**Kick-off: desktop dispensing robot, two syringe heads**

Small electronics and appliance shops still lay solder paste and glue by hand. Our dealers want a three-axis desktop dispensing robot that they can deliver, set up and repair themselves. Plan for 600 a year. The works cost may not exceed 2,400 euros.

**Work**
- Strokes: 500 mm sideways, 400 mm front to back, 100 mm up and down, at 300 mm/s.
- Payload: 10 kg on the work table, and 5 kg on the heads, 2.5 kg each.
- Needles return to a taught point within 0.05 mm.
- Two standard 55 ml Luer-lock barrels. Needle spacing can be set from 80 to 200 mm, and each needle's height separately.
- The first customer pastes pressed copper trays, 53 x 178 x 5 mm. At least five must be loaded at once.

**Place**
- A bench 1,000 mm wide and 850 mm deep holds the machine with everything that moves. Mains and air supply leads may go beyond.
- Height is at most 650 mm, air tubes aside, because shelves hang above.
- Two people lift it: 70 kg at most.
- 230 V, 400 W; shop air at 4 to 7 bar.
- Indoors. Paste drips, and people wipe it off with alcohol.
- Operators lean on the front controls. Allow 200 N downward at their front edge.

**Safety**
- An emergency stop to ISO 13850 ends motion and dispensing, and nothing restarts until someone resets it.
- The loaded heads stay up when power fails.

**Service**
- Dealers carry few spares. They must be able to retension or replace any drive with hand tools.

Layout, materials, processes and suppliers are open. Show me where the cost aim has steered you.

The designer's answer:

**What has to be moved**

I plan for a ramp of 3 m/s², which reaches 300 mm/s in 0.1 s and 15 mm. The table with 10 kg of work, its plate and a fixture comes to about 17.6 kg, so it needs 17.6 x 3 = 53 N. The sideways axis carries the whole vertical unit and its load, about 11 kg, and needs 33 N. The vertical axis lifts 5 kg and nearly 2 kg of slide and heads. That is 68 N at rest and about 89 N on an upward ramp. The lightest axis therefore sets the drive.

**Table or gantry: which one travels**

A gantry that travels over a fixed table would sweep less bench. But both its feet must be driven in step, and every cable of the other two axes must travel too. That means a second belt or a cross shaft, and the cost aim rules it out. I fix the gantry at the rear and move the table. The plate is 290 mm long and has 407 mm between buffers, so it sweeps 697 mm of the 850 mm bench. Larger fixtures may overhang it.

The columns stand outside the base, 650 mm apart. A fixture 586 mm wide passes with 32 mm free on each side. The heads hang on a 300 mm crossbar, which sweeps 300 + 506 = 806 mm. The air controls go beside the right column in a box 74 mm wide, mostly within the width that the bar already sweeps.

**One belt drive, used three times**

A screw of 10 mm lead would have to turn at 1,800 rpm for 300 mm/s, where a stepper has little torque left. A 20-tooth pulley of 3 mm pitch moves 60 mm a turn and needs only 300 rpm. Its pitch radius is 9.55 mm, so a 1.5 N m motor holds 1.5 / 0.00955 = 157 N. I expect about 105 N at 300 rpm, against the 89 N needed before friction. At 6,000 pulses a turn, one step is 0.01 mm.

Servos with encoders would notice a lost step. The cost aim decides for open-loop three-phase steppers with slotted optical home switches. Pulley, idler, tension block, belt clamp and cap are alike on all axes, so a dealer stocks one set. The belts differ in length, and the vertical motor has a brake.

A belt lets a load run down. The power-off brake holds 2 / 0.00955 = 209 N, three times the 68 N that hangs on it. Motor and brake together are 114 mm long. Upright on top of the housing, which ends 570 mm above the bench, they would need a bevel gear and reach 684 mm, over the limit, so they lie behind it.

**A frame light enough for two people**

A steel frame of the same sections would weigh nearly three times as much as aluminium. Most long pieces are 6063-T6 extrusions, with nine profiles of our own. The Z housing, 284 mm long, uses 170 m a year, and the two base sides share a profile and use 700 m, so the dies are spread over real lengths. Extrusion puts screw ports, cable ways and deck ledges in without machining. It isn't flat enough for rails, so the seats are extruded 0.3 mm high and milled in one set-up.

The X beam is 96 x 95 mm with a closed box at the rear. Its top and bottom walls alone give I = 2 x 95 x 4 x 46² = 1.6 million mm⁴. Under 106 N at mid-span it sags less than 0.01 mm. Rails are 15 mm wide on Y, 12 on X and 9 on Z, each pair with four ball blocks. Dowels set the frame square from the cross members up to the crossbar, so a dealer can take it apart and put it back without gauges, as long as the carriages stay on their ball blocks.

Carriages, the caps of console and Z unit, and small blocks are milled from 6061-T6. The floor is laser cut, and the motor covers and air box are also folded, which needs no tooling of their own at 600 a year.

**Two needles over six trays**

Six stations stand 94 mm apart. With the needles at the same spacing, the heads fill neighbouring trays in pairs. The fixture is phenolic laminate, 586 x 246 x 22 mm. With its channel cut it weighs about 3.8 kg, where aluminium would weigh 7.4 kg and ride on every stroke.

Slots in the crossbar let the needles stand 59 to 236 mm apart. Each syringe holder slides 4 mm up and down on two shoulder screws with wave washers. A stainless key guides it, and one side screw locks it, so a needle can be levelled with the syringe in place.

**Drips, leads and the stop**

The deck is grained stainless sheet, which stands alcohol and scraping. The painted caps and plastic controls aren't shown to stand alcohol; their suppliers must confirm it. A solid cover lies over the Y rails, and the table's two cheeks pass outside it. On X and Z the carriages reach round their front covers in the same way.

The Z motor, brake and switch leads and both air tubes run through a drag chain on top of the beam, with 40 mm bend radius. The X and Y motors stand still and need no chain.

The stop button's two closed contacts hold in a two-channel safety relay. Two of its paths cut the motor supply's mains. The third cuts the valves and the brake, so the brake grips and the valves close. Only the reset button brings the relay back. Air passes a filter, then a regulator and a three-port valve for each head.

**Building it and getting back in**

Sides and cross members come first, then the Y bed with its drive, the console and the floor with its electrics. The X beam is built on the bench and closed in between the columns. The Z unit, chain and air box follow, then deck, table and heads.

The tension block's lock screw goes in after the belt, so the block can first slide toward the motor and let the belt over the flanges. The X jack screw is reached by a hexagon key through the left column, the Z one from below, and the Y one by a flat spanner with the cover off. The lock screw must be loosened first. It lies under the axis's cover. On X that cover draws out to the left, behind the Z unit; on Z the plate that carries the crossbar comes off first. The Y motor comes out through a hatch in the floor.

X and Y have no brakes, so the table and the Z unit would slide when the machine is lifted at a slant, and could trap a hand. With the machine on end, the empty table would pull with 75 N and the Z unit with 59 N. For lifting, each is pushed against a buffer and held there by an M4 x 35 cap screw, the size that also holds the end blocks. The table's screw goes in at the front, through end plate and end block into the edge of the Y carriage. The Z unit's goes through the left column into the edge of the X carriage. Both screws must be in place when the machine leaves the works and stay with it for later lifts, and a label over the mains inlet must say to take them out before switching on. The model has the holes, but not yet the two screws and the label.

**Check against the brief**

- Strokes: met, 506 x 407 x 108 mm between buffers.
- Speed and payload: not shown. The vertical axis needs 89 N plus friction, against an expected 105 N. Friction and the motor's torque curve must go into the sum before release; torque at speed is to be tested.
- Return within 0.05 mm: to be tested. One step is 0.01 mm.
- Barrels, spacing and levelling: met, 59 to 236 mm and 4 mm.
- Trays: met, six.
- Bench: met without guards. The machine sweeps 834 mm in width, and 750 mm in depth with the pendant plugged in. Whether guards and moved controls fit into the 166 mm and 100 mm left is to be checked.
- Height: met, 571 mm with the heads up.
- Mass: about 61 kg by estimate, without guards; to be weighed.
- Power: the supplies deliver 350 + 50 W at most, and their losses come on top. At full output that exceeds the 400 W allowed, so the motor currents must be set, and the draw worked out, to stay within it. The draw in a real job is to be tested.
- Air: filter, regulators and valves take 7 bar; the rating of fittings, tubes, barrels and adapters is to be confirmed.
- Leaning: the console's brackets are strong enough; with all 200 N at one end, the angle sees about 35 MPa, and 6063-T6 yields at about 170 MPa. Each screw into the side then takes about 1.1 kN sideways, so their grip must be worked out, and whether the console settles is to be tested. Moving the controls forward lengthens the lever, and both figures must then be worked out again.
- Stop: missed. The circuit is arranged as asked, but the table travels out over the button, so the button must move; conformity is to be assessed after that.
- Heads stay up: met by the brake, 209 N against 68 N.
- Service: every drive can be reached with hand tools; to be tried by a dealer.
- Cost: not costed, so the 2,400 euros aren't shown to be kept; all parts and work, guards included, must be priced. The moving table, open-loop motors, shared drive parts and untooled sheet work serve it.

The weakest place is under the Y bed. Its two cross members are 20 mm high, because wiring runs below. At full load the rear one carries about 250 N and sags between 0.12 mm with its ends held rigidly and 0.54 mm with its ends free to tilt. Needle height must therefore be taught along the stroke, with the load on.

Some other limits stay open, and the buyer has yet to be asked about them. A lost step stays unnoticed until the next homing, and the needles can miss their 0.05 mm until then, so how often to home must be settled. Nothing draws paste back at the needle, and only the blocks' own wipers seal the rails; whether the valves need a vacuum line and the rails more seals must be worked out.

One thing can still trap a hand and must change before release. The crossbar passes the air regulators' knobs by about 50 mm, the table passes the rear wall by about 40 mm, and the fixture passes the columns with 32 mm free, so the machine needs fixed guards at the sides and rear and an interlocked one in front, all within the bench. The table travels out over the buttons, so the stop and the other controls must move forward of the front guard; what all this adds in cost, weight and loading time has to be worked out. The model still lacks the guards, and its stop and other controls are still where the table travels out over them.

design.py (build123d, millimetres) builds the pieces and their assembly, and ends with product, the parts list, where each made piece names the folder of its shop programs. Its other words: bodies: what moves as one, the first standing still; joins: how the copies of a body hold; joints: a tree, each at 0 in the pose drawn; holds_by: the pair that keeps a setting, or hand, or load; stops: copies that meet at the end of a range; loops: pins that close a linkage; couples: gears, screws, belts and cables; cables: drawn only; order: each copy with the way it comes from, and how far; show: about six seconds of the product at work; limp: a chain's hinge; carries: the load of its use; yearly: how many are made in a year; spec: the ratings, loads, sizes and flows of such a product; drives: what moves each axis; tools: tool points with their payload. Part 1 of 4:

FILE: design.py
"""Three-axis desktop dispensing robot with two syringe heads, 500 x 400 x 100 travel."""
import math
from collections import namedtuple
from functools import cache

from build123d import *


UP, DOWN, LEFT, RIGHT, FRONT, BACK = (0, 0, 1), (0, 0, -1), (-1, 0, 0), (1, 0, 0), (0, -1, 0), (0, 1, 0)
BOTH = (-1, 1)
HOME = Location()

# Metric screws by thread: ISO 261 pitch, tap drill, ISO 273 clearance, counterbore, ISO 4762 head, hexagon key
PITCH = {3: 0.5, 4: 0.7, 5: 0.8, 6: 1.0}
TAP_DRILL = {3: 2.5, 4: 3.3, 5: 4.2, 6: 5.0}
CLEARANCE = {3: 3.4, 4: 4.5, 5: 5.5, 6: 6.6}
COUNTERBORE = {3: 6, 4: 7.5, 5: 9.5, 6: 11}
CAP_HEAD = {3: 5.5, 4: 7, 5: 8.5, 6: 10}
HEX_KEY = {3: 2.5, 4: 3, 5: 4, 6: 5}
COUNTERSINK = 2.24  # ISO 10642 head, in thread diameters
NUT = {3: (5.5, 2.4), 4: (7, 3.2)}  # ISO 4032: across flats, height
CLINCH = {3: (4.2, 6.3, 1.5), 4: (5.4, 7.9, 2)}  # self-clinching nuts: hole, body, height
DOWEL = {4: (10, 4), 5: (12, 6), 6: (16, 6)}  # ISO 2338 m6: length, and how far it stands out
DOWEL_FIT, DOWEL_SLOT, LEAD_IN = 0.02, 3, 0.3  # its hole is so much tighter in one piece and wider in the other

# A row of like holes. kind: clear, counterbore, countersink, thread (blind), through thread, drill, ream or blind ream.
# way points out of the face on which the points lie.
Holes = namedtuple("Holes", "kind size way points depth sink", defaults=[0])


def turned(place, way):
    return tuple(round(v, 6) + 0.0 for v in (place * Pos(way)).position - place.position)


def carried(place, point):
    return tuple(round(v, 4) + 0.0 for v in (place * Pos(point)).position)


def mating(holes, places, into, kind, depth, gap=0):
    """The holes in the piece that stands at into, in line with those of the pieces that stand at places."""
    shifts = [into.inverse() * place for place in places]
    exits = [Vector(p) - Vector(holes.way) * (holes.depth + gap) for p in holes.points]
    return Holes(kind, holes.size, turned(shifts[0], holes.way), [carried(s, p) for s in shifts for p in exits], depth)


def pinned(d, way, points, wall=0):
    """The holes that dowels are pressed into: blind, or through a wall."""
    return Holes("ream" if wall else "blind ream", d - DOWEL_FIT, way, points, wall or DOWEL[d][0] - DOWEL[d][1])


def sockets(pins, places, into, wall=0):
    """The holes in the piece at into that slip onto the dowels of the pieces at places."""
    d = round(pins.size)
    facing = pins._replace(size=d + DOWEL_FIT, way=tuple(-v for v in pins.way), depth=0)
    return mating(facing, places, into, "ream" if wall else "blind ream", wall or DOWEL[d][1] + 0.5)


def clinched(holes, places, into, t):
    """The holes in the sheet at into that take clinch nuts for the screws of the pieces at places."""
    return mating(holes, places, into, "drill", t)._replace(size=CLINCH[holes.size][0])


def frame_at(origin, x_dir, z_dir):
    return Location(Plane(origin, x_dir, z_dir))


# Base. Its datum is on the bench, under the middle of the deck's front edge.
BASE_HALF, DECK_L, DECK_Z, SHEET_T = 325, 585, 125, 2
FOOT_D, FOOT_H, FOOT_Y = 25, 15, (35, 550)
BASE_Z = FOOT_H + SHEET_T
SIDE_W, SIDE_OUTER, SIDE_INNER = 26, 8, 6
SIDE_IN = BASE_HALF - SIDE_W
SIDE_MID = BASE_HALF - 14  # T-slot, screw ports and feet
SIDE_CELLS, SIDE_PORTS = ((27, 39), (55, 93)), (47, 104)
LEDGE_W, LEDGE_T = 12, 5
CROSS_W, CROSS_H, CROSS_Y, CROSS_TOP = 40, 20, (70, 440), 94
DECK_SEAM, DECK_GAP = 175, 0.8
BEARER_W, BEARER_WALL = 30, 3  # a square tube under each seam of the deck
BEARER_SEAT = CROSS_TOP - (DECK_Z - SHEET_T - BEARER_W)
REAR_T, REAR_WINDOW, REAR_Z = 15, (90, 270, 35, 107), 71
PANEL_W, PANEL_H, PANEL_T = 580, 96, 1.5
FAN_X, FAN_SIZE, FAN_T, FAN_PITCH, INLET_X, IO_X = 130, 60, 25, 50, 220, -170
CAP_T, CONSOLE_WALL, CONSOLE_LIP = 8, 3, 6
CONSOLE_HALF = BASE_HALF - CAP_T
CONSOLE_FLAT, NOSE_Y, NOSE_Z, APRON_Y, SLOPE = 21, -67, 75, -47, 30
BUTTON_X, BUTTON_PITCH, BUTTON_DOWN, BUTTON_D, STOP_D, BUTTON_L, STOP_L = 9, 49, 26, 19, 22, 32, 38
ROCKER_X, PENDANT_X, APRON_Z, ROCKER_CUT = 213, -217, 36, (28.7, 22.1)
DE9_PITCH, DB25_PITCH = 25, 47  # D-sub screw centres, IEC 60807-3
DE9_CUT, DB25_CUT, CUT_R = (19.8, 11.3), (41.8, 11.3), 2.5
HATCH, HATCH_OPENING = (112, 86), 74  # the Y motor comes out through the floor
ANGLE_LEG, ANGLE_T, ANGLE_L, ANGLE_Z = 30, 4, 94, 69

# Folded covers: sheet, flange and its nuts from the outer face, play between nested walls, gap where two ends meet
FOLD_T, FLANGE_W, NUT_IN, FOLD_PLAY, FOLD_SEAM = SHEET_T, 16, 11, 0.2, 0.6  # screws stand clear of the bends
FOLD_R = 2 * FOLD_T  # outside

# Gantry
COLUMN_W, COLUMN_D, COLUMN_Y, COLUMN_INNER, COLUMN_WALL = 30, 95, 490, 6, 5
COLUMN_MID = COLUMN_Y + COLUMN_D / 2
COLUMN_PIN_Y, COLUMN_BOSS = 41.5, (10, 36.5)  # dowels, and the corners that take them
BEAM_Z, BEAM_HALF, BEAM_WALL = 422, 48, 4
BEAM_TOP = BEAM_Z + BEAM_HALF
BEAM_GROOVES = (13, 31, 49, 69)  # behind the beam's face
X_COVER_HALF, X_COVER_FLAT, X_COVER_D, X_COVER_SCREW, COVER_T = 38, 28, 16, 15.5, 3
HARNESS_D, LEAD_D, HARNESS_Z, HARNESS_TOP_Y, AIR_Y, AIR_Z, VALVE_WIRE_Z = 28, 14, 72, 558, 546, 458, 345
RIM_ROOM = 4  # a hole that faces a cable bush is so much wider
BOX_W, BOX_Z, BOX_WALL = 74, 222, FOLD_T
BOX_TAB, BOX_INNER_D = (26, 42), 62  # the tabs under the lids, and the wall that lies on the column, from the front
BOX_X = BASE_HALF + COLUMN_W + BOX_W / 2
KNOB_Z, GAUGE_RISE, GAUGE_D, REGULATOR_NECK, REGULATOR_W = (380, 256), 56, 41, 33, 40
FILTER_Z, VALVE_X, VALVE_W = 318, 13, 22
G18, G18_PITCH = 9.728, 0.907  # G1/8 ports

# Belt drive, alike on all axes. Its frame: origin on the motor's face, z along the shaft, x toward the idler
MOTOR_W, MOTOR_PITCH, MOTOR_PILOT, MOTOR_FLANGE, SHAFT_D, SHAFT_L, SHAFT_FLAT = 56.4, 47.14, 38.1, 5, 8, 24, 3.5  # NEMA 23
MOTOR_L, SIDE_LEAD = 76, (MOTOR_W / 2 + 6, 0, -66)  # the socket of the X motor lies outside the beam
BRAKE_D, BRAKE_L, BRAKE_BOX = 56, 38, (-10, 10, -38.5, -20, -101, -74)  # on the Z motor; its sockets look up
BRAKE_MOTOR_LEAD, BRAKE_LEAD = ((BRAKE_BOX[0] - 1, -33.5, z) for z in (-85, -96))
WEB_T, CARRIAGE_Z, SEAT_STOCK = 6, 33, 0.3  # the rail seats are extruded high and milled
PULLEY_PASS, PILOT_BORE, PILOT_DEPTH = 25, MOTOR_PILOT + 0.1, 2
BELT_PITCH, BELT_W, BELT_Z, BELT_BACK, BELT_LAND, BELT_TOOTH = 3, 12, 19.5, 0.8, 0.38, 1.15  # HTD 3M
PULLEY_TEETH, PULLEY_GAP, PULLEY_HUB, WHEEL_W, WHEEL_FLANGE = 20, 4, 8, 15, 23  # pulley and idler
PULLEY_R = PULLEY_TEETH * BELT_PITCH / math.tau
WHEEL_Z = BELT_Z - WHEEL_W / 2
IDLER_BORE, IDLER_HUB = 5, 7
PIN_HEAD, PIN_SINK, PIN_SEAT, PIN_TOP, CLIP_Z = 9, 1.5, 7, 30, WHEEL_Z + WHEEL_W + 0.1
TENSION_T, TENSION_W, TENSION_TAIL, TENSION_LUG, TENSION_LOCK, TENSION_SLOT = 5.5, 22, -23, (15, 21), -16.5, (-19, -15.5)
CLAMP_L, CLAMP_BACK, CLAMP_LOW, CLAMP_HOME = 27, 0.5, 8.5, 40.5  # on its way home the clamp passes over the bush of the switch's lead
CLAMP_CAP_T, CLAMP_CAP_H = 3, 25
TOOTH_GAP = (2, BELT_TOOTH + 0.1)
FLAG_T, FLAG_Z, FLAG_REACH, SWITCH_X, SWITCH_W, SWITCH_T = 1, 17, 23.5, 19.2, 6.4, 2.5  # trips 2 before the buffer
SWITCH_HOLE, Z_SWITCH_HOLE, Z_LEAD_D = (37, -5), (-35, -14), 10
BUFFER_D, BUFFER_L, BUFFER_STUD, END_T = 10, 8, 5, 10  # a buffer may give 4.5 before anything hard meets
SPANNER_WAY = (30, 4.2)  # in the Y end block, down to the head of the jack screw

Rail = namedtuple("Rail", "w h pitch screw sink top gap block_w block_l steel_l along across deep")
RAIL_15 = Rail(15, 15, 60, 4, 5.3, 28, 4.3, 34, 61.4, 39.4, 26, 26, 5)  # HGH15
RAIL_12 = Rail(12, 8, 25, 3, 4.5, 13, 3, 27, 34.7, 21.7, 15, 20, 3.5)  # MGN12
RAIL_9 = Rail(9, 6.5, 20, 3, 3.5, 10, 2, 20, 28.9, 18.9, 10, 15, 3)  # MGN9

TABLE_Y, HEAD_X = 220, 55  # where table and carriage stand
Y_RANGE, X_RANGE, Z_RANGE = (-131, 276), (-308, 198), (-30, 78)  # buffer to buffer: the working travel, and 6 or more for homing and overrun
Y_MOTOR, X_MOTOR, Z_MOTOR = (0, 535, 99), (296, 534, BEAM_Z), (HEAD_X, 465, 519)
Z_LOW, Z_HIGH = 278, 562

# ends: of the bed; span: motor to idler; clamp, middle: belt clamp and carriage; spread: ball blocks from the middle
Stage = namedtuple("Stage", "name frame ends rail rail_y rail_l span clamp middle spread plate_l plate_t sink")
Y = Stage("Y", frame_at(Y_MOTOR, FRONT, UP), (Y_MOTOR[1] - DECK_L, Y_MOTOR[1]), RAIL_15, 38, 560, 501,
          CLAMP_HOME + Y_RANGE[1], Y_MOTOR[1] - TABLE_Y, 42, 142, 8, 4.5)
X = Stage("X", frame_at(X_MOTOR, LEFT, FRONT), (X_MOTOR[0] - BASE_HALF, X_MOTOR[0] + BASE_HALF), RAIL_12, 29.5, 640, 588,
          CLAMP_HOME + X_RANGE[1], X_MOTOR[0] - HEAD_X, 38, 108, 8, 3)
Z = Stage("Z", frame_at(Z_MOTOR, DOWN, FRONT), (Z_MOTOR[2] - Z_HIGH, Z_MOTOR[2] - Z_LOW), RAIL_9, 30.5, 240, 216,
          CLAMP_HOME + Z_RANGE[1], 123, 45, 160, 7, 3.5)
BEAM_FACE, BEAM_REAR = X_MOTOR[1] - COLUMN_Y, X_MOTOR[1] - COLUMN_Y - COLUMN_D
BEAM_PORTS = [(s * 39, z) for s in BOTH for z in (10, -33.5)]
BED_HALF, BED_FLANGE, BED_BOLT = 92, 7, 82
ARM_L, ARM_IN, ARM_T, ARM_FLANGE, ARM_TIP, ARM_BOLT = 90, 39, 4, 6, 60, 54
ARM_ROOT, FLANGE_ROOT, CHEEK_ROOT = 0.5, 2, 0.2  # radii that the cutters leave on the X and Z carriages
HOOD_X, HOOD_T, HOOD_HALF, HOOD_H, HOOD_BRIM = 275.5, 1.5, (60, 33), 30, 48  # X motor cover

# Table and fixture. The fixture's datum is the middle of its top front edge.
Y_COVER_HALF, Y_COVER_TOP, Y_COVER_SKIRT, Y_COVER_PORT = 60, 153, 11.5, (54, 148.5)
CHEEK_X, CHEEK_T, TABLE_W, TABLE_T, TABLE_Z, TABLE_GRID, TABLE_CHAMFER = 66, 10, 290, 10, 165, 50, 1
CHEEK_H = TABLE_Z - Y_MOTOR[2] - CARRIAGE_Z - Y.plate_t
FIXTURE_W, FIXTURE_D, FIXTURE_T, CHANNEL, CHANNEL_DEPTH = 586, 246, 22, (106, 185), 9
STATION_PITCH = 94
STATIONS = [-277 + STATION_PITCH * k for k in range(6)]
GROOVE_W, GROOVE_DEPTH, FENCE_H, STOP_BAR_L, STOP_Y = 10, 2, 5, 44, (84, 214)
STRIP_L, STRIP_W = 566, 10
CORNER_L = (FIXTURE_W - STRIP_L) / 2 - 0.2
DOG_L, DOG_W, DOG_SLOT = 26, 10, 16
DOG_HOLES = [(33, y) for y in (18, 33, 48)] + [(x, y) for x in (52, 67, 82) for y in (95, 203)]
DOGS = [  # station, hole, heading of the free end
    (0, 2, -90), (1, 2, -118), (2, 2, -107), (3, 2, -113), (4, 2, -114),
    (0, 7, -149), (1, 7, -161.5), (2, 5, -142), (3, 7, -146), (4, 7, -144), (5, 7, -144),
    (0, 6, -55), (1, 6, -63.5), (2, 6, 102), (3, 6, 180), (4, 6, 48), (5, 8, 180)]
DOG_PUSH = {(1, 2): 4.25, (2, 2): 4.3, (2, 5): 12.7}  # along the slot, up to the work
SPARE_DOG, DOG_SCREW_L = (56, 30, -104), 16

# The work: trays pressed from copper sheet. A tray's datum is the middle of the edge that lies against the stops.
WORK_W, WORK_L, WORK_H, WORK_T, WORK_BEND, WORK_EDGE, WORK_CORNER = 53, 178, 5, 1, 3.5, 0.45, 12
WORK_PITCH, WORK_OVAL, OVAL_COUNT, LOBED_OVAL_X = 28.5, (26, 13.5), 6, 23.5
LOBE = [(36, WORK_L / 2, WORK_CORNER), (75, 21, 15), (39, 0, 9)]  # end, tip and waist, each with its radius
BEAD_R, BEAD_H, STRAIGHT_BEAD = 2.5, 0.7, (12, WORK_W - 12)
BEAD_Z = WORK_T + BEAD_H - BEAD_R
LOBED_BEADS = [(9, 48, 2 * WORK_PITCH), (43, 57, 1.5 * WORK_PITCH), (9, 63, WORK_PITCH), (43, 57, 17)]  # from, to, off the middle

# Z unit. Its datum is on the bench, under the middle of the housing's back.
Z_HALF, Z_WALL, Z_DEPTH, Z_CHANNEL = 49, 6, 32, 21
Z_COVER_HALF, Z_COVER_FLAT, Z_COVER_EDGE, Z_COVER_CROWN = 39, 25, 45, 51
Z_CHEEK, Z_PLATE_BACK = (41.5, 51.5), 54
LUG_HALF, LUG_T, LUG_H = 18, 7, 11
Z_BOX_D, Z_BOX_LOW = 61, 484
Z_PLATE_W, Z_PLATE_T, Z_PLATE_Z = 108, 8, (293, 493)
Z_PLATE_ROWS, Z_GRID_PITCH, Z_GRID_ROWS = (374, 409, 444, 479), 15, (333, 353, 373, 393)

# Heads. A head's datum is on the bench under its needle.
BAR_L, BAR_T, BAR_Z, BAR_SLOT, BAR_SLOT_Z, BAR_GUIDE, BAR_SCREW_Z = 300, 10, (288, 318), (7.5, 140), 296, (302, 307), 312.5
NUT_GROOVE, GUIDE_DEPTH, TONGUE_H, TONGUE_PLAY = (8.2, 6.2), 1.5, 1.3, 0.05
HEAD_OFFSETS, NEEDLE_Y, NEEDLE_Z, HEAD_SCREW_X = (-65, 70), 346, 206, 22
BAR_FACE = Z_MOTOR[1] - Z_PLATE_BACK - Z_PLATE_T - BAR_T - NEEDLE_Y
HOLDER_FACE, HOLDER_BACK, RING_T, UPPER_RING, LOWER_RING = 15.7, 21, 8, (320, 38, 25.6), (237, 26, 11.5)  # height, across flats, bore
RING_LEAD_IN = 0.8
# A holder slides on two shoulder screws, kept flat by wave washers; the screw in the block's side alone locks it.
LEVELLING, SHOULDER_D, SHOULDER_L, SHOULDER_THREAD, SHOULDER_PLAY, WAVE_T = 4, 4, 6, 7, 0.2, 0.5
# The upper ring's screw is set flush once; its soft tip steadies the barrel with about 10 N. The lower screw locks the solid nose.
SOFT_SCREW_L, SOFT_TIP_D, SOFT_TIP_L = 5, 2.5, 1.7
HEAD_BLOCK_W, HEAD_FLANGE_W, HEAD_FLANGE_T, HEAD_BLOCK_Z = 30, 52, 8, (250, 281, 319)
KEY_W, KEY_T, KEY_Z, THUMB_Z, THUMB_L = 12, 8, (252, 302), 273, 20
BARREL_D, BARREL_BORE, BARREL_TOP, NOSE_D, NOSE_END, ADAPTER_TOP, PISTON_Z, TUBE_TOP = 25.3, 22.5, 456, 11, 233, 490, 335, 572

# Drag chain
LINK_PITCH, LINK_H, LINK_W, LINK_BEND, LINK_COUNT, LYING_LINKS, CHAIN_R = 20, 18, 40, 30, 35, 15, 40
CHAIN_START, CHAIN_END, CHAIN_Y, CHAIN_END_L = -264, HEAD_X + 37, 548, 31
CHAIN_Z = BEAM_TOP + LINK_H / 2
MOTOR_WINDOW, CHAIN_WINDOW = (115, 62, 7), (26, 25, 4)  # in the beam: length, width, corner
MOTOR_WINDOW_AT = (X_MOTOR[0] - HOOD_X, 0, BEAM_REAR)
CHAIN_WINDOW_AT = (X_MOTOR[0] + 307, -BEAM_HALF, X_MOTOR[1] - CHAIN_Y)
SHELF_X, SHELF_Y, SHELF_Z = (-44.5, 36), 57.5, CHAIN_Z + 2 * CHAIN_R - LINK_H / 2  # the chain bracket roofs the Z motor
LIP_X, LIP_H = (-8, 22), 13
Z_TAIL_D, Z_TAIL_Z = 120, (491, SHELF_Z - SHEET_T)  # the Z motor's cover goes on round the brake, between the two runs of the chain
GROMMET_AT, GROMMET_HOLE, GROMMET_BORE, GROMMET_D, GROMMET_LIP = (-31, 89), 20, 15, 25, 2
LANES = {"left head": 538.5, "right head": 543, "home": 547.5, "motor": 552.5, "brake": 557.5}  # side by side in the chain

# Electrics on the floor panel
BOARD_W, BOARD_D, BOARD_T, STANDOFF_H = 170, 120, 1.6, 10
BOARD_PLUGS = {"24 V": (72, -46), "stop": (72, -30), "brake": (72, -16), "fan": (72, -2), "valve 1": (72, 12), "valve 2": (72, 26),
               "Z driver": (14, 52), "X driver": (32, 52), "Y driver": (50, 52), "Z home": (-62, 52), "X home": (-44, 52), "Y home": (-26, 52),
               "pendant": (-58, -52), "buttons": (-24, -52), "I/O": (-69, 0)}
SUPPLY_H, TERMINAL_H, WIRE_Z, LUG_SHEET = 30, 18, 66, 0.8
EARTH_LUGS, EARTH_STUD_L = 8, 20  # on the floor stud, a lug for each lead
MOTOR_SUPPLY, LOGIC_SUPPLY, DRIVER, RELAY, MAINS_FILTER = (115, 215), (82, 99), (118, 75.5, 34), (114, 99, 26), (45, 52, 26)
EAR_W, EAR_T, EAR_OUT = 12, 3, 7  # every unit is screwed down from above, beside the Y bed

# Places
SIDES = {-1: "Left", 1: "Right"}
AT_CROSS = [Pos(0, y, CROSS_TOP) for y in CROSS_Y]
AT_ANGLES = [Pos(-SIDE_IN, 0, ANGLE_Z), Pos(SIDE_IN, 0, ANGLE_Z) * Rot(0, 180, 0)]
AT_REAR, AT_PANEL = Pos(0, DECK_L, 0), frame_at((0, DECK_L + REAR_T + PANEL_T, REAR_Z), RIGHT, FRONT)
AT_FLOOR, AT_HATCH = Pos(0, 0, FOOT_H), Pos(*Y_MOTOR[:2], FOOT_H - PANEL_T)
DECKS = {"Inner": (Y_COVER_HALF, DECK_SEAM), "Outer": (DECK_SEAM, SIDE_IN)}
AT_DECKS = {name: [Pos(s * sum(edges) / 2, DECK_L / 2, DECK_Z - SHEET_T) for s in BOTH] for name, edges in DECKS.items()}
AT_BEARERS = [Pos(s * DECK_SEAM, 0, DECK_Z - SHEET_T) for s in BOTH]
AT_CONTROLS = [Pos(BUTTON_X + BUTTON_PITCH * k, -CONSOLE_FLAT, DECK_Z) * Rot(SLOPE, 0, 0) * Pos(0, -BUTTON_DOWN, 0) for k in range(6)]
AT_BUTTONS, AT_RESET, AT_STOP = AT_CONTROLS[:4] + AT_CONTROLS[5:], AT_CONTROLS[3], AT_CONTROLS[4]
AT_ROCKER, AT_PENDANT = (frame_at((x, APRON_Y, APRON_Z), RIGHT, FRONT) for x in (ROCKER_X, PENDANT_X))
AT_INLET, AT_IO = (AT_PANEL * Pos(x, 0, 0) * Rot(0, 180, 0) for x in (INLET_X, IO_X))
AT_FAN = AT_PANEL * Pos(FAN_X, 0, PANEL_T)
AT_COLUMN = {s: Pos(s * BASE_HALF, COLUMN_MID, 0) for s in BOTH}
AT_COLUMN_CAP = {s: AT_COLUMN[s] * Pos(0, 0, BEAM_TOP) * Rot(0, 0, 90 - 90 * s) for s in BOTH}
AT_X_COVER = Pos(0, COLUMN_Y, BEAM_Z)
AT_HOOD = frame_at((HOOD_X, COLUMN_Y + COLUMN_D, BEAM_Z), LEFT, BACK)
AT_ENDS = {a.name: [a.frame * Pos(a.ends[1], 0, 0), a.frame * Pos(a.ends[0], 0, 0) * Rot(0, 0, 180)] for a in (X, Y)}
AT_END_PLATES = [frame_at((0, 0, 0), RIGHT, FRONT), frame_at((0, DECK_L, 0), LEFT, BACK)]
AT_CARRIAGE = {a.name: a.frame * Pos(a.middle, 0, CARRIAGE_Z) for a in (X, Y, Z)}
AT_CHEEKS = [Pos(s * CHEEK_X, TABLE_Y, TABLE_Z) for s in BOTH]
AT_TABLE = Pos(0, TABLE_Y, TABLE_Z)
AT_FIXTURE = AT_TABLE * Pos(0, -FIXTURE_D / 2, TABLE_T + FIXTURE_T)
AT_STRIP = AT_FIXTURE * Pos(0, FIXTURE_D - STRIP_W / 2, 0)
AT_CORNERS = [AT_STRIP * Pos(s * (FIXTURE_W - CORNER_L) / 2, 0, 0) for s in BOTH]
AT_STOP_BARS = [AT_FIXTURE * Pos(x, y, -GROOVE_DEPTH) for x in STATIONS for y in STOP_Y]
AT_DOG_SCREWS = [AT_FIXTURE * Pos(STATIONS[k] + DOG_HOLES[h][0], DOG_HOLES[h][1], 0) * Rot(0, 0, a) for k, h, a in DOGS]
AT_DOGS = [place * Pos(-DOG_PUSH.get(dog[:2], 0), 0, 0) for place, dog in zip(AT_DOG_SCREWS, DOGS)]
AT_WORK = [AT_FIXTURE * Pos(x + GROOVE_W / 2, FIXTURE_D - STRIP_W - WORK_L / 2, 0) for x in STATIONS[1:3]]
AT_BOX = Pos(BOX_X, COLUMN_Y, 0)
AT_BOX_LIDS = [AT_BOX * Pos(0, COLUMN_D / 2, BEAM_TOP), AT_BOX * Pos(0, COLUMN_D / 2, BOX_Z) * Rot(0, 180, 0)]
AT_BOX_BACK = AT_BOX * frame_at((0, COLUMN_D, 0), RIGHT, FRONT)
AT_REGULATORS = [AT_BOX * frame_at((0, 0, z), RIGHT, FRONT) for z in KNOB_Z]
AT_GAUGES = [place * Pos(0, GAUGE_RISE, 0) for place in AT_REGULATORS]
AT_VALVES = [AT_BOX_BACK * Pos(VALVE_X, z, BOX_WALL) for z in KNOB_Z]
AT_FILTER = AT_BOX_BACK * Pos(0, FILTER_Z, 0)
AT_Z = Pos(HEAD_X, Z_MOTOR[1], 0)
AT_Z_CAPS = [AT_Z * Pos(0, 0, Z_HIGH), AT_Z * Pos(0, 0, Z_LOW) * Rot(0, 180, 0)]
AT_Z_PLATE = AT_Z * frame_at((0, -Z_PLATE_BACK, 0), RIGHT, FRONT)
AT_BAR = AT_Z_PLATE * Pos(0, 0, Z_PLATE_T)
AT_HEADS = [Pos(HEAD_X + x, NEEDLE_Y, 0) for x in HEAD_OFFSETS]
AT_CHAIN_ENDS = [Pos(CHAIN_START, CHAIN_Y, CHAIN_Z), Pos(CHAIN_END, CHAIN_Y, CHAIN_Z + 2 * CHAIN_R)]
AT_BOARD = Pos(-195, 160, BASE_Z + STANDOFF_H)
AT_MOTOR_SUPPLY, AT_LOGIC_SUPPLY = Pos(205, 205, BASE_Z), Pos(150, 368, BASE_Z)
AT_RELAY, AT_MAINS_FILTER, AT_EARTH = Pos(165, 515, BASE_Z), Pos(245, 370, BASE_Z), Pos(255, 510, BASE_Z) * Rot(0, 0, 90)
AT_EARTH_LUGS = [AT_EARTH * Pos(0, 0, (k + 1) * LUG_SHEET + (k > 0) * NUT[4][1]) * Rot(0, 0, 360 * k / EARTH_LUGS) for k in range(EARTH_LUGS)]
AT_PANEL_EARTH = AT_PANEL * Pos(180, -15, PANEL_T) * Rot(0, 0, 90)
AT_SIDE_EARTH = {s: frame_at((s * SIDE_IN, 475, sum(SIDE_CELLS[0]) / 2), BACK, (-s, 0, 0)) for s in BOTH}
AT_CONSOLE_EARTH = frame_at((255, 0, BASE_Z + 17), UP, BACK)
AT_DRIVER = {name: Pos(-195, y, BASE_Z) for name, y in (("Y", 280), ("X", 378), ("Z", 525))}

# Holes that screws pass through
MOTOR_SCREWS = Holes("clear", 4, DOWN, [(i * MOTOR_PITCH / 2, j * MOTOR_PITCH / 2, -MOTOR_FLANGE) for i in BOTH for j in BOTH], MOTOR_FLANGE)
SWITCH_SCREWS = Holes("clear", 3, UP, [(SWITCH_X, s * 9.5, WEB_T + SWITCH_T) for s in BOTH], SWITCH_T)
LOCK_SCREW = Holes("clear", 4, UP, [(TENSION_LOCK, 0, WEB_T + TENSION_T)], TENSION_T)
CLAMP_CAP_SCREWS = Holes("countersink", 3, UP, [(i * 9, j * 8, CLAMP_CAP_T) for i in BOTH for j in BOTH], CLAMP_CAP_T)
FLAG_SCREWS = Holes("clear", 3, UP, [(s * 4.5, 0, FLAG_T) for s in BOTH], FLAG_T)
CLAMP_THREADS = Holes("thread", 3, UP, [(s * 4.5, 4.2, CARRIAGE_Z) for s in BOTH], 7.5)
ON_CLAMP_CAP = frame_at((0, PULLEY_R + BELT_BACK, BELT_Z), RIGHT, BACK)
ON_CLAMP_FLAG = frame_at((0, CLAMP_BACK, FLAG_Z), RIGHT, FRONT)
JACK_SCREW = Holes("counterbore", 4, RIGHT, [(0, 0, BELT_Z)], END_T, 4.2)
X_END_SCREWS = Holes("counterbore", 4, UP, [(-END_T / 2, s * 10, BEAM_FACE - 2) for s in BOTH], BEAM_FACE - 2 - WEB_T, 6.5)
Y_END_SCREWS = Holes("counterbore", 4, UP, [(-END_T / 2, s * 20, 43) for s in BOTH], 43 - WEB_T, 8)
END_PLATE_UPPER = Holes("clear", 3, UP, [(s * Y_COVER_PORT[0], Y_COVER_PORT[1], SHEET_T) for s in BOTH], SHEET_T)
END_PLATE_LOWER = Holes("clear", 4, UP, [(s * 44, 132.5, SHEET_T) for s in BOTH], SHEET_T)
# Transport locks: for lifting, an M4x35 screw through each of these holds the carriage against its front or left buffer
Y_LOCK = Holes("clear", 4, UP, [(-34, Y_MOTOR[2] + CARRIAGE_Z + Y.plate_t / 2, SHEET_T)], SHEET_T)
X_LOCK = Holes("counterbore", 4, LEFT, [(-COLUMN_W, X_MOTOR[1] - CARRIAGE_Z - X.plate_t / 2 - COLUMN_MID, BEAM_Z + X.rail_y)], COLUMN_W, COLUMN_W - 9)
BED_SCREWS = Holes("clear", 6, UP, [(Y_MOTOR[1] - y, s * BED_BOLT, CROSS_TOP + BED_FLANGE - Y_MOTOR[2]) for y in CROSS_Y for s in BOTH], BED_FLANGE)
CROSS_SCREWS = {s: Holes("counterbore", 6, (s, 0, 0), [(s * BASE_HALF, y + j * 10, CROSS_TOP - CROSS_H / 2) for y in CROSS_Y for j in BOTH],
                         SIDE_W, SIDE_W - SIDE_INNER) for s in BOTH}
REAR_SCREWS = {s: Holes("counterbore", 6, BACK, [(s * SIDE_MID, REAR_T, z) for z in SIDE_PORTS], REAR_T, 7) for s in BOTH}
PANEL_SCREWS = Holes("clear", 4, DOWN, [(x, s * 40, 0) for x in (-281, -70, 70, 281) for s in BOTH], PANEL_T)
FAN_SCREWS = Holes("clear", 4, DOWN, [(FAN_X + i * FAN_PITCH / 2, j * FAN_PITCH / 2, 0) for i in BOTH for j in BOTH], PANEL_T)
INLET_SCREWS = Holes("clear", 3, UP, [(s * 18, 0, 3) for s in BOTH], 3)
DE9_SCREWS, DB25_SCREWS = (Holes("clear", 3, UP, [(s * pitch / 2, 0, 1) for s in BOTH], 1) for pitch in (DE9_PITCH, DB25_PITCH))
ANGLE_SIDE_SCREWS = Holes("clear", 5, RIGHT, [(ANGLE_T, 19, s * 8) for s in BOTH], ANGLE_T)
ANGLE_FRONT_SCREWS = Holes("clear", 5, BACK, [(19, ANGLE_T, s * 36) for s in BOTH], ANGLE_T)
ROCKER_CORNERS = Holes("drill", 3, FRONT, [(ROCKER_X + i * (ROCKER_CUT[0] / 2 - 1), APRON_Y, APRON_Z + j * (ROCKER_CUT[1] / 2 - 1))
                                           for i in BOTH for j in BOTH], CONSOLE_WALL)  # free the square corners of the switch
CONSOLE_PORTS = [(-10, DECK_Z - 7), (NOSE_Y + 7, NOSE_Z + 7), (APRON_Y + 7, 54), (-10, BASE_Z + 7)]
END_CAP_SCREWS = {s: Holes("counterbore", 4, (s, 0, 0), [(s * BASE_HALF, y, z) for y, z in CONSOLE_PORTS], CAP_T, 4.2) for s in BOTH}
FLOOR_SCREWS = {s: Holes("clear", 4, DOWN, [(s * SIDE_MID, y, 0) for y in range(100, 500, 130)], SHEET_T) for s in BOTH}
HATCH_SCREWS = Holes("clear", 4, DOWN, [(i * 47, j * 30, 0) for i in BOTH for j in BOTH], PANEL_T)
FOOT_STUDS = {s: Holes("clear", 6, DOWN, [(s * SIDE_MID, y, 0) for y in FOOT_Y], SHEET_T) for s in BOTH}
DECK_SCREWS = {(name, s): Holes("clear", 3, UP, [(s * (far - near - LEDGE_W) / 2, j * 85, SHEET_T) for j in BOTH], SHEET_T)
               for name, (near, far) in DECKS.items() for s in BOTH}
BEARER_SCREWS = Holes("counterbore", 4, UP, [(0, y, 0) for y in CROSS_Y], BEARER_W, BEARER_W - BEARER_WALL)
COLUMN_LOW_SCREWS = {s: Holes("counterbore", 6, (s, 0, 0), [(s * COLUMN_W, j * 30, z) for j in BOTH for z in (33, 84)],
                              COLUMN_W, COLUMN_W - COLUMN_INNER) for s in BOTH}
COLUMN_TOP_SCREWS = {s: COLUMN_LOW_SCREWS[s]._replace(points=[(s * COLUMN_W, X_MOTOR[1] - z - COLUMN_MID, BEAM_Z + y) for y, z in BEAM_PORTS])
                     for s in BOTH}
COLUMN_CAP_SCREWS = Holes("clear", 3, UP, [(COLUMN_W - 6, s * (COLUMN_D / 2 - 6), SHEET_T) for s in BOTH], SHEET_T)
X_COVER_SCREWS = {s: Holes("clear", 3, FRONT, [(s * (BASE_HALF + 22), -X_COVER_D, j * X_COVER_SCREW) for j in BOTH], X_COVER_D) for s in BOTH}
HOOD_SCREWS = Holes("clear", 3, UP, [(i * 34, j * 41.5, HOOD_T) for i in BOTH for j in BOTH], HOOD_T)
ARM_H = X_MOTOR[1] - CARRIAGE_Z - Z_MOTOR[1]
ARM_SCREWS = Holes("clear", 5, DOWN, [(i * 35, j * ARM_BOLT, ARM_H - ARM_FLANGE) for i in BOTH for j in BOTH], ARM_FLANGE)
CHEEK_SCREWS = Holes("counterbore", 4, UP, [(0, y, 0) for y in (-63, -22, 22, 63)], CHEEK_H, 12)
TABLE_SCREWS = Holes("counterbore", 5, UP, [(0, y, TABLE_T) for y in (-44, 0, 44)], TABLE_T, 5.5)  # over each cheek
FIXTURE_SCREWS = Holes("counterbore", 5, UP, [(s * x, y, 0) for s in BOTH for x in (17, 119) for y in (42, 210)], FIXTURE_T, 10)
STRIP_SCREWS = Holes("countersink", 3, UP, [((k - 2.5) * STATION_PITCH, 0, FENCE_H) for k in range(6)], FENCE_H)
STOP_BAR_SCREW = Holes("counterbore", 4, UP, [(0, 0, FENCE_H + GROOVE_DEPTH)], FENCE_H + GROOVE_DEPTH, 4.2)
DOG_SCREW = Holes("clear", 3, UP, [(0, 0, FENCE_H)], FENCE_H)
BOX_SCREWS = Holes("clear", 4, RIGHT, [(BOX_WALL - BOX_W / 2, y, z) for y in (20, 50) for z in (236, 425)], BOX_WALL)
BOX_LID_SCREWS = Holes("clear", 3, UP, [(s * (BOX_W / 2 - NUT_IN), y - COLUMN_D / 2, SHEET_T)
                                        for y in (sum(BOX_TAB) / 2, COLUMN_D - NUT_IN) for s in BOTH], SHEET_T)
VALVE_SCREWS = Holes("clear", 3, DOWN, [(s * 7, 0, -BOX_WALL) for s in BOTH], BOX_WALL)
FILTER_SCREWS = Holes("clear", 4, UP, [(s * 14, 0, BOX_WALL) for s in BOTH], BOX_WALL)
Z_CAP_SCREWS = Holes("counterbore", 3, UP, [(s * 44.5, y, CAP_T) for s in BOTH for y in (-20, -4)], CAP_T, 3.5)
Z_BOX_SCREWS = Z_CAP_SCREWS._replace(points=[(s * (Z_HALF - NUT_IN), y, CAP_T) for s in BOTH for y in (21, 52)])
Z_JACK_SCREW = Holes("counterbore", 4, UP, [(0, -BELT_Z, CAP_T)], CAP_T, 2.2)
Z_COVER_SCREWS = [Holes("countersink", 3, FRONT, [(s * 14.5, -Z_COVER_CROWN, z) for s in BOTH], COVER_T) for z in (Z_HIGH - 6, Z_LOW + 6)]
Z_PLATE_BORES = Holes("counterbore", 4, UP, [(s * sum(Z_CHEEK) / 2, z, Z_PLATE_T) for z in Z_PLATE_ROWS for s in BOTH], Z_PLATE_T, 4.2)
Z_PLATE_SCREWS = Z_PLATE_BORES._replace(points=Z_PLATE_BORES.points[2:6])
BAR_SCREWS = Holes("counterbore", 4, UP, [(s * Z_GRID_PITCH, BAR_SCREW_Z, BAR_T) for s in BOTH], BAR_T, 4.2)
HEAD_SCREWS = Holes("clear", 4, FRONT, [(s * HEAD_SCREW_X, BAR_FACE - HEAD_FLANGE_T, BAR_SLOT_Z) for s in BOTH], HEAD_FLANGE_T)
HOLDER_SCREWS = Holes("clear", 3, FRONT, [(s * 11, HOLDER_FACE, 298) for s in BOTH], HOLDER_BACK - HOLDER_FACE)
KEY_SCREWS = Holes("countersink", 3, FRONT, [(0, HOLDER_FACE, z) for z in (259, 273)], HOLDER_BACK - HOLDER_FACE)
CHAIN_SCREWS = Holes("countersink", 3, UP, [(-22, s * 10, 3 - LINK_H / 2) for s in BOTH], 3)
SHELF_SCREWS = Holes("clear", 3, BACK, [(s * 30, Z_TAIL_D, SHELF_Z - NUT_IN) for s in BOTH], FOLD_T)
BOARD_SCREWS = Holes("drill", 3.2, UP, [(i * (BOARD_W / 2 - 5), j * (BOARD_D / 2 - 5), BOARD_T)
                                        for i in (-1, 0, 1) for j in (-1, 0, 1) if i or j], BOARD_T)
STANDOFF_SCREWS = Holes("clear", 3, DOWN, [(x, y, -STANDOFF_H - SHEET_T) for x, y, _ in BOARD_SCREWS.points], SHEET_T)
MOTOR_SUPPLY_SCREWS, LOGIC_SUPPLY_SCREWS, RELAY_SCREWS = (
    Holes("clear", 4, UP, [(s * (size[0] / 2 + EAR_OUT), y, EAR_T) for y in rows for s in BOTH], EAR_T)
    for size, rows in ((MOTOR_SUPPLY, (-75, 75)), (LOGIC_SUPPLY, (0,)), (RELAY, (0,))))
DRIVER_SCREWS = Holes("clear", 4, UP, [(s * 56, 0, EAR_T) for s in BOTH], EAR_T)
MAINS_FILTER_SCREWS = Holes("clear", 4, UP, [(0, s * 32, EAR_T) for s in BOTH], EAR_T)
FLOOR_UNITS = {"Motor supply": (MOTOR_SUPPLY_SCREWS, [AT_MOTOR_SUPPLY]), "Logic supply": (LOGIC_SUPPLY_SCREWS, [AT_LOGIC_SUPPLY]),
               "Motor driver": (DRIVER_SCREWS, list(AT_DRIVER.values())), "Stop relay": (RELAY_SCREWS, [AT_RELAY]),
               "Mains filter": (MAINS_FILTER_SCREWS, [AT_MAINS_FILTER])}
EARTH_SCREW, PANEL_EARTH_SCREW = (Holes("clear", 4, DOWN, [(0, 0, -t)], t) for t in (SHEET_T, PANEL_T))
BOND_SCREW = Holes("clear", 4, UP, [(0, 0, 2 * LUG_SHEET)], 2 * LUG_SHEET)  # through lug and toothed washer
BOX_LEADS = Holes("drill", LEAD_D + 0.5, LEFT, [(-BOX_W / 2, AIR_Y - COLUMN_Y, AIR_Z), (-BOX_W / 2, COLUMN_D / 2, VALVE_WIRE_Z)], BOX_WALL)

# Dowels set the axes square, from the base to the crossbar, and locate the fixture
CROSS_PINS = {s: pinned(5, (s, 0, 0), [(s * SIDE_IN, 0, -CROSS_H / 2)]) for s in BOTH}
BED_PIN = pinned(5, UP, [(BED_BOLT, 12, 0)])
SIDE_PINS = {s: pinned(5, (s, 0, 0), [(s * BASE_HALF, COLUMN_MID - j * COLUMN_PIN_Y, z) for j, z in zip(BOTH, SIDE_PORTS)]) for s in BOTH}
BEAM_PINS = {s: pinned(5, (-s, 0, 0), [(X.ends[s < 0], j * 41, X_MOTOR[1] - COLUMN_MID - COLUMN_PIN_Y) for j in BOTH]) for s in BOTH}
ARM_PINS = pinned(4, UP, [(0, s * ARM_BOLT, ARM_H) for s in BOTH], ARM_FLANGE)
Z_CHEEK_PINS = pinned(4, UP, [(Z_MOTOR[2] - Z.middle - sum(Z_PLATE_ROWS[1:3]) / 2, s * sum(Z_CHEEK) / 2, Z_PLATE_BACK - CARRIAGE_Z) for s in BOTH])
BAR_PINS = pinned(4, UP, [(s * 25, BAR_SCREW_Z, Z_PLATE_T) for s in BOTH], Z_PLATE_T)
TABLE_PINS = [pinned(6, UP, [(s * 130, -53, TABLE_T)], TABLE_T) for s in BOTH]
BED_SOCKET, BED_SLOT = (sockets(BED_PIN, [place], Y.frame, BED_FLANGE) for place in AT_CROSS)
FIXTURE_SOCKET, FIXTURE_SLOT = (sockets(pin, [AT_TABLE], AT_FIXTURE) for pin in TABLE_PINS)


def rail_places(a):
    return [a.frame * Pos(sum(a.ends) / 2, s * a.rail_y, CARRIAGE_Z - a.rail.top) for s in BOTH]


def rail_screws(a):
    count = int((a.rail_l - 10) // a.rail.pitch) + 1
    points = [((k - (count - 1) / 2) * a.rail.pitch, 0, a.rail.h) for k in range(count)]
    return Holes("counterbore", a.rail.screw, UP, points, a.rail.h, a.rail.sink)


def block_screws(a):
    points = [(i * a.spread + m * a.rail.along / 2, j * a.rail_y + n * a.rail.across / 2, a.plate_t)
              for j in BOTH for n in BOTH for i in BOTH for m in BOTH]
    return Holes("counterbore", a.rail.screw, UP, points, a.plate_t, a.sink)


def clamp_screws(a):
    return Holes("counterbore", 3, UP, [(a.clamp - a.middle + x, y, a.plate_t) for x, y, _ in CLAMP_THREADS.points], a.plate_t, 3.5)


def bed_holes(a, shelf):
    """What the bed of every axis has: threads for rails, home switch and tensioner, and the switch's cable hole."""
    d, spot = (Z_LEAD_D, Z_SWITCH_HOLE) if a is Z else (LEAD_D, SWITCH_HOLE)
    return [mating(rail_screws(a), rail_places(a), a.frame, "through thread", shelf),
            mating(SWITCH_SCREWS, [HOME], HOME, "through thread", WEB_T),
            mating(LOCK_SCREW, [Pos(a.span, 0, 0)], HOME, "through thread", WEB_T),
            Holes("drill", d, UP, [(*spot, WEB_T)], WEB_T)]


# All holes of each piece
SIDE_HOLES = {s: [
    CROSS_SCREWS[s], mating(BOND_SCREW, [AT_SIDE_EARTH[s]], HOME, "through thread", SIDE_INNER),
    mating(COLUMN_LOW_SCREWS[s], [AT_COLUMN[s]], HOME, "through thread", SIDE_OUTER),
    mating(ANGLE_SIDE_SCREWS, [AT_ANGLES[s > 0]], HOME, "through thread", SIDE_INNER),
    mating(REAR_SCREWS[s], [AT_REAR], HOME, "thread", 14),
    mating(FLOOR_SCREWS[s], [AT_FLOOR], HOME, "through thread", SIDE_CELLS[0][0] - BASE_Z),
    mating(FOOT_STUDS[s], [AT_FLOOR], HOME, "through thread", SIDE_CELLS[0][0] - BASE_Z),
    SIDE_PINS[s], sockets(CROSS_PINS[s], AT_CROSS, HOME, SIDE_INNER),
    mating(DECK_SCREWS["Outer", s], [AT_DECKS["Outer"][s > 0]], HOME, "through thread", LEDGE_T)] for s in BOTH}
CROSS_HOLES = [*(mating(CROSS_SCREWS[s]._replace(points=CROSS_SCREWS[s].points[:2]), [HOME], AT_CROSS[0], "thread", 16) for s in BOTH),
               Holes("through thread", 6, UP, [(s * BED_BOLT, 0, 0) for s in BOTH], CROSS_H),
               mating(BEARER_SCREWS._replace(points=BEARER_SCREWS.points[:1]), AT_BEARERS, AT_CROSS[0], "thread", 11), *CROSS_PINS.values(), BED_PIN]
BEARER_HOLES = [BEARER_SCREWS, *(mating(DECK_SCREWS[name, -s], AT_DECKS[name][1:], AT_BEARERS[1], "through thread", BEARER_WALL) for name, s in zip(DECKS, BOTH))]
REAR_HOLES = [*REAR_SCREWS.values(), mating(PANEL_SCREWS, [AT_PANEL], AT_REAR, "thread", 8)]
ANGLE_HOLES = [ANGLE_SIDE_SCREWS, ANGLE_FRONT_SCREWS]
CONSOLE_HOLES = [
    ROCKER_CORNERS, mating(BOND_SCREW, [AT_CONSOLE_EARTH], HOME, "through thread", CONSOLE_LIP),
    *(mating(END_CAP_SCREWS[s], [HOME], HOME, "thread", 10) for s in BOTH),
    mating(ANGLE_FRONT_SCREWS, AT_ANGLES, HOME, "through thread", CONSOLE_LIP),
    mating(DE9_SCREWS, [AT_PENDANT], HOME, "through thread", CONSOLE_WALL)]
FLOOR_NUTS = [clinched(holes, places, AT_FLOOR, SHEET_T) for holes, places in (*FLOOR_UNITS.values(), (HATCH_SCREWS, [AT_HATCH]))]
FLOOR_HOLES = [*FLOOR_SCREWS.values(), *FOOT_STUDS.values(), *FLOOR_NUTS, *(
    mating(holes, [place], AT_FLOOR, "clear", SHEET_T, -SHEET_T) for holes, place in ((STANDOFF_SCREWS, AT_BOARD), (EARTH_SCREW, AT_EARTH)))]
PANEL_HOLES = [PANEL_SCREWS, FAN_SCREWS, mating(INLET_SCREWS, [AT_INLET], AT_PANEL, "clear", PANEL_T),
               mating(PANEL_EARTH_SCREW, [AT_PANEL_EARTH], AT_PANEL, "clear", PANEL_T, -PANEL_T)]
COLUMN_HOLES = {s: [COLUMN_LOW_SCREWS[s], COLUMN_TOP_SCREWS[s],
                    sockets(SIDE_PINS[s], [HOME], AT_COLUMN[s]), sockets(BEAM_PINS[s], [X.frame], AT_COLUMN[s]),
                    mating(COLUMN_CAP_SCREWS, [AT_COLUMN_CAP[s]], AT_COLUMN[s], "thread", 7),
                    mating(X_COVER_SCREWS[s], [AT_X_COVER], AT_COLUMN[s], "through thread", 11)] for s in BOTH}
COLUMN_HOLES[-1] += [Holes("drill", 6, LEFT, [(-COLUMN_W, X_MOTOR[1] - BELT_Z - COLUMN_MID, BEAM_Z)], COLUMN_W),  # lets a hexagon key reach the X jack screw
                     X_LOCK]
COLUMN_HOLES[1] += [mating(BOX_SCREWS, [AT_BOX], AT_COLUMN[1], "through thread", COLUMN_WALL),
                    Holes("drill", LEAD_D, RIGHT, [(COLUMN_W, AIR_Y - COLUMN_MID, AIR_Z)], COLUMN_W),
                    Holes("drill", LEAD_D, RIGHT, [(COLUMN_W, 0, VALVE_WIRE_Z)], COLUMN_WALL)]
Y_BED_HOLES = [*bed_holes(Y, 10), BED_SCREWS, BED_SOCKET, mating(MOTOR_SCREWS, [HOME], HOME, "through thread", WEB_T),
               mating(Y_END_SCREWS, AT_ENDS["Y"], Y.frame, "through thread", WEB_T),
               *(mating(DECK_SCREWS["Inner", -s], [AT_DECKS["Inner"][s > 0]], Y.frame, "through thread", LEDGE_T) for s in BOTH)]
X_BEAM_HOLES = [
    *bed_holes(X, WEB_T), *BEAM_PINS.values(),
    Holes("through thread", 4, DOWN, [(x, y, 0) for x, y, _ in MOTOR_SCREWS.points], WEB_T),
    mating(X_END_SCREWS, AT_ENDS["X"], X.frame, "through thread", WEB_T),
    *(mating(COLUMN_TOP_SCREWS[s], [AT_COLUMN[s]], X.frame, "thread", 16) for s in BOTH),
    mating(HOOD_SCREWS, [AT_HOOD], X.frame, "thread", 6),
    mating(CHAIN_SCREWS, AT_CHAIN_ENDS[:1], X.frame, "through thread", BEAM_WALL)]
Z_HOUSING_HOLES = [
    *bed_holes(Z, WEB_T), mating(MOTOR_SCREWS, [HOME], HOME, "thread", WEB_T),
    mating(ARM_SCREWS, [AT_CARRIAGE["X"]], Z.frame, "through thread", WEB_T),
    *(mating(Z_CAP_SCREWS, [place], Z.frame, "thread", 7) for place in AT_Z_CAPS), sockets(ARM_PINS, [AT_CARRIAGE["X"]], Z.frame, WEB_T)]
BUFFER_THREAD = Holes("through thread", 4, RIGHT, [(0, 0, CARRIAGE_Z + 4)], END_T)
X_END_HOLES = [X_END_SCREWS, JACK_SCREW, BUFFER_THREAD]
Y_END_HOLES = [Y_END_SCREWS, JACK_SCREW, BUFFER_THREAD, mating(END_PLATE_LOWER, AT_END_PLATES[:1], AT_ENDS["Y"][0], "through thread", END_T),
               mating(Y_LOCK, AT_END_PLATES[:1], AT_ENDS["Y"][0], "clear", END_T)]
Y_COVER_HOLES = [mating(END_PLATE_UPPER, [place], HOME, "thread", 8) for place in AT_END_PLATES]
TENSION_HOLES = [Holes("ream", PIN_SEAT, DOWN, [(0, 0, WEB_T)], TENSION_T),
                 Holes("through thread", 4, RIGHT, [(TENSION_LUG[1], 0, BELT_Z)], TENSION_LUG[1] - TENSION_LUG[0])]
CLAMP_HOLES = [CLAMP_THREADS, mating(FLAG_SCREWS, [ON_CLAMP_FLAG], HOME, "thread", 5),
               mating(CLAMP_CAP_SCREWS, [ON_CLAMP_CAP], HOME, "through thread", PULLEY_R - BELT_LAND - CLAMP_BACK, BELT_BACK + BELT_LAND)]
Y_CARRIAGE_HOLES = [block_screws(Y), clamp_screws(Y), mating(CHEEK_SCREWS, AT_CHEEKS, AT_CARRIAGE["Y"], "through thread", Y.plate_t),
                    mating(Y_LOCK, AT_END_PLATES[:1], AT_CARRIAGE["Y"], "thread", 16, TABLE_Y - Y.plate_l / 2)]
X_CARRIAGE_HOLES = [block_screws(X), clamp_screws(X), ARM_SCREWS, ARM_PINS,
                    mating(X_LOCK, [AT_COLUMN[-1]], AT_CARRIAGE["X"], "thread", 10, BASE_HALF + HEAD_X - X.plate_l / 2)]
Z_CARRIAGE_HOLES = [block_screws(Z), clamp_screws(Z), Z_CHEEK_PINS,
                    mating(Z_PLATE_BORES._replace(points=Z_PLATE_BORES.points[:6]), [AT_Z_PLATE], AT_CARRIAGE["Z"], "thread", 10)]

CHEEK_HOLES = [CHEEK_SCREWS, mating(TABLE_SCREWS, [HOME], HOME, "thread", 10)]
TABLE_HOLES = [
    TABLE_SCREWS._replace(points=[(s * CHEEK_X, y, z) for s in BOTH for _, y, z in TABLE_SCREWS.points]),
    mating(FIXTURE_SCREWS, [AT_FIXTURE], AT_TABLE, "through thread", TABLE_T),
    Holes("through thread", 5, UP, [(i * TABLE_GRID, j * TABLE_GRID, TABLE_T) for i in range(-2, 3) for j in range(-2, 3)], TABLE_T),
    *TABLE_PINS]
FIXTURE_HOLES = [FIXTURE_SCREWS, FIXTURE_SOCKET, mating(STRIP_SCREWS, [AT_STRIP], AT_FIXTURE, "thread", 9),
                 mating(STOP_BAR_SCREW, AT_STOP_BARS, AT_FIXTURE, "thread", 11),
                 Holes("thread", 3, UP, [(x + u, v, 0) for x in STATIONS for u, v in DOG_HOLES], 13)]  # long threads, for the laminate
# Each lid is screwed to the box in front and to its back behind, and so ties the two together
BOX_NUTS, BOX_BACK_NUTS = ([clinched(BOX_LID_SCREWS._replace(points=BOX_LID_SCREWS.points[k:k + 2]), [lid], into, BOX_WALL) for lid in AT_BOX_LIDS]
                           for k, into in ((0, AT_BOX), (2, AT_BOX_BACK)))
BOX_HOLES = [BOX_SCREWS, BOX_LEADS, *BOX_NUTS,
             Holes("drill", 9, RIGHT, [(BOX_W / 2, y, z) for _, y, z in BOX_SCREWS.points], BOX_WALL)]  # for the driver
BOX_BACK_HOLES = [*BOX_BACK_NUTS, *(mating(holes, places, AT_BOX_BACK, "clear", BOX_WALL, -BOX_WALL)
                                    for holes, places in ((VALVE_SCREWS, AT_VALVES), (FILTER_SCREWS, [AT_FILTER])))]
LUG_THREADS = mating(Z_COVER_SCREWS[0], [AT_Z], AT_Z_CAPS[0], "through thread", LUG_T)
Z_TOP_CAP_HOLES, Z_BOTTOM_CAP_HOLES = [Z_CAP_SCREWS, Z_BOX_SCREWS, LUG_THREADS], [Z_CAP_SCREWS, Z_JACK_SCREW, LUG_THREADS]
Z_BOX_NUTS = clinched(Z_BOX_SCREWS, AT_Z_CAPS[:1], AT_Z, FOLD_T)
Z_PLATE_HOLES = [Z_PLATE_BORES, mating(BAR_SCREWS, [AT_BAR], AT_Z_PLATE, "through thread", Z_PLATE_T),
                 BAR_PINS, sockets(Z_CHEEK_PINS, [AT_CARRIAGE["Z"]], AT_Z_PLATE),
                 Holes("through thread", 4, UP, [(i * Z_GRID_PITCH, z, Z_PLATE_T) for z in Z_GRID_ROWS for i in (-1, 0, 1)
                                                 if i == 0 or z != Z_GRID_ROWS[-1]], Z_PLATE_T)]
BAR_HOLES = [BAR_SCREWS, sockets(BAR_PINS, [AT_Z_PLATE], AT_BAR, BAR_T)]
SLOT_NUT_HOLES = [mating(HEAD_SCREWS, [HOME], HOME, "through thread", NUT_GROOVE[1] - 0.2, BAR_T - NUT_GROOVE[1])]
THUMB_THREAD = Holes("through thread", 4, LEFT, [(-HEAD_BLOCK_W / 2, HOLDER_BACK + KEY_T / 2, THUMB_Z)], (HEAD_BLOCK_W - KEY_W) / 2)
HEAD_BLOCK_HOLES = [HEAD_SCREWS, mating(HOLDER_SCREWS, [HOME], HOME, "thread", SHOULDER_THREAD + 2), THUMB_THREAD]
KEY_HOLES = [mating(KEY_SCREWS, [HOME], HOME, "through thread", KEY_T - 0.2)]
RING_THREADS = [Holes("through thread", 4, FRONT, [(0, -flats / 2, z + RING_T / 2)], (flats - bore) / 2 + 0.5) for z, flats, bore in (UPPER_RING, LOWER_RING)]
HOLDER_HOLES = [KEY_SCREWS, *RING_THREADS]
SHELF_HOLES = [mating(CHAIN_SCREWS, AT_CHAIN_ENDS[1:], AT_Z, "through thread", SHEET_T), mating(SHELF_SCREWS, [HOME], HOME, "through thread", SHEET_T)]

# Middle lines of the bent sheets
HOOD_HAT = [(-HOOD_BRIM, HOOD_T / 2), (-HOOD_HALF[1], HOOD_T / 2), (-HOOD_HALF[1], HOOD_H),
            (HOOD_HALF[1], HOOD_H), (HOOD_HALF[1], HOOD_T / 2), (HOOD_BRIM, HOOD_T / 2)]
HOOD_ENDS = [(-HOOD_HALF[0], 0.5), (-HOOD_HALF[0], HOOD_H), (HOOD_HALF[0], HOOD_H), (HOOD_HALF[0], 0.5)]


# ---------------------------------------------------------------- features

def block(x0, x1, y0, y1, z0, z1, mode=Mode.ADD):
    with Locations(((x0 + x1) / 2, (y0 + y1) / 2, (z0 + z1) / 2)):
        Box(abs(x1 - x0), abs(y1 - y0), abs(z1 - z0), mode=mode)


def patch(u0, u1, v0, v1, radius=0, mode=Mode.ADD):
    with Locations(((u0 + u1) / 2, (v0 + v1) / 2)):
        if radius:
            RectangleRounded(abs(u1 - u0), abs(v1 - v0), radius, mode=mode)
        else:
            Rectangle(abs(u1 - u0), abs(v1 - v0), mode=mode)


def rod(d, start, way, length, mode=Mode.ADD):
    with Locations(Plane(start, z_dir=way)):
        Cylinder(d / 2, length, align=(Align.CENTER, Align.CENTER, Align.MIN), mode=mode)


def disc(d, z0, z1, mode=Mode.ADD):
    rod(d, (0, 0, z0), UP, z1 - z0, mode)


def outline(corners):
    """A face through corners (u, v) or (u, v, radius)."""
    if sum(a[0] * b[1] - b[0] * a[1] for a, b in zip(corners, corners[1:] + corners[:1])) < 0:
        corners = corners[::-1]
    with BuildSketch() as sketch:
        Polygon(*[c[:2] for c in corners], align=None)
        for u, v, radius in (c for c in corners if len(c) == 3 and c[2]):
            fillet(sketch.vertices().sort_by_distance((u, v, 0))[0], radius)
    return sketch.sketch


def symmetric(half):
    return half + [(-c[0], *c[1:]) for c in half[::-1]]


def bent(line, t):
    """The section of a sheet that follows a middle line round square bends, of inside radius t."""
    points = [Vector(p) for p in line]
    normals = [Vector(a.Y - b.Y, b.X - a.X).normalized() for a, b in zip(points, points[1:])]
    faces = []
    for s in BOTH:
        bends = [(*tuple(p + (m + n) * s * t / 2)[:2], t if m.cross(n).Z * s > 0 else 2 * t) for p, m, n in zip(points[1:], normals, normals[1:])]
        faces.append([tuple(points[0] + normals[0] * s * t / 2)[:2], *bends, tuple(points[-1] + normals[-1] * s * t / 2)[:2]])
    return outline(faces[0] + faces[1][::-1])


def channel(u0, u1, v0, v1):
    """The section of a folded U, by its outside: the back lies at v0 from u0 to u1, and the legs reach to v1."""
    left, right, back = u0 + FOLD_T / 2, u1 - FOLD_T / 2, v0 + math.copysign(FOLD_T / 2, v1 - v0)
    return bent([(left, v1), (left, back), (right, back), (right, v1)], FOLD_T)


def spin(profile, mode=Mode.ADD):
    """Revolves corners (radius, z) about z."""
    revolve((Plane.XZ * outline(profile)).faces(), Axis.Z, mode=mode)
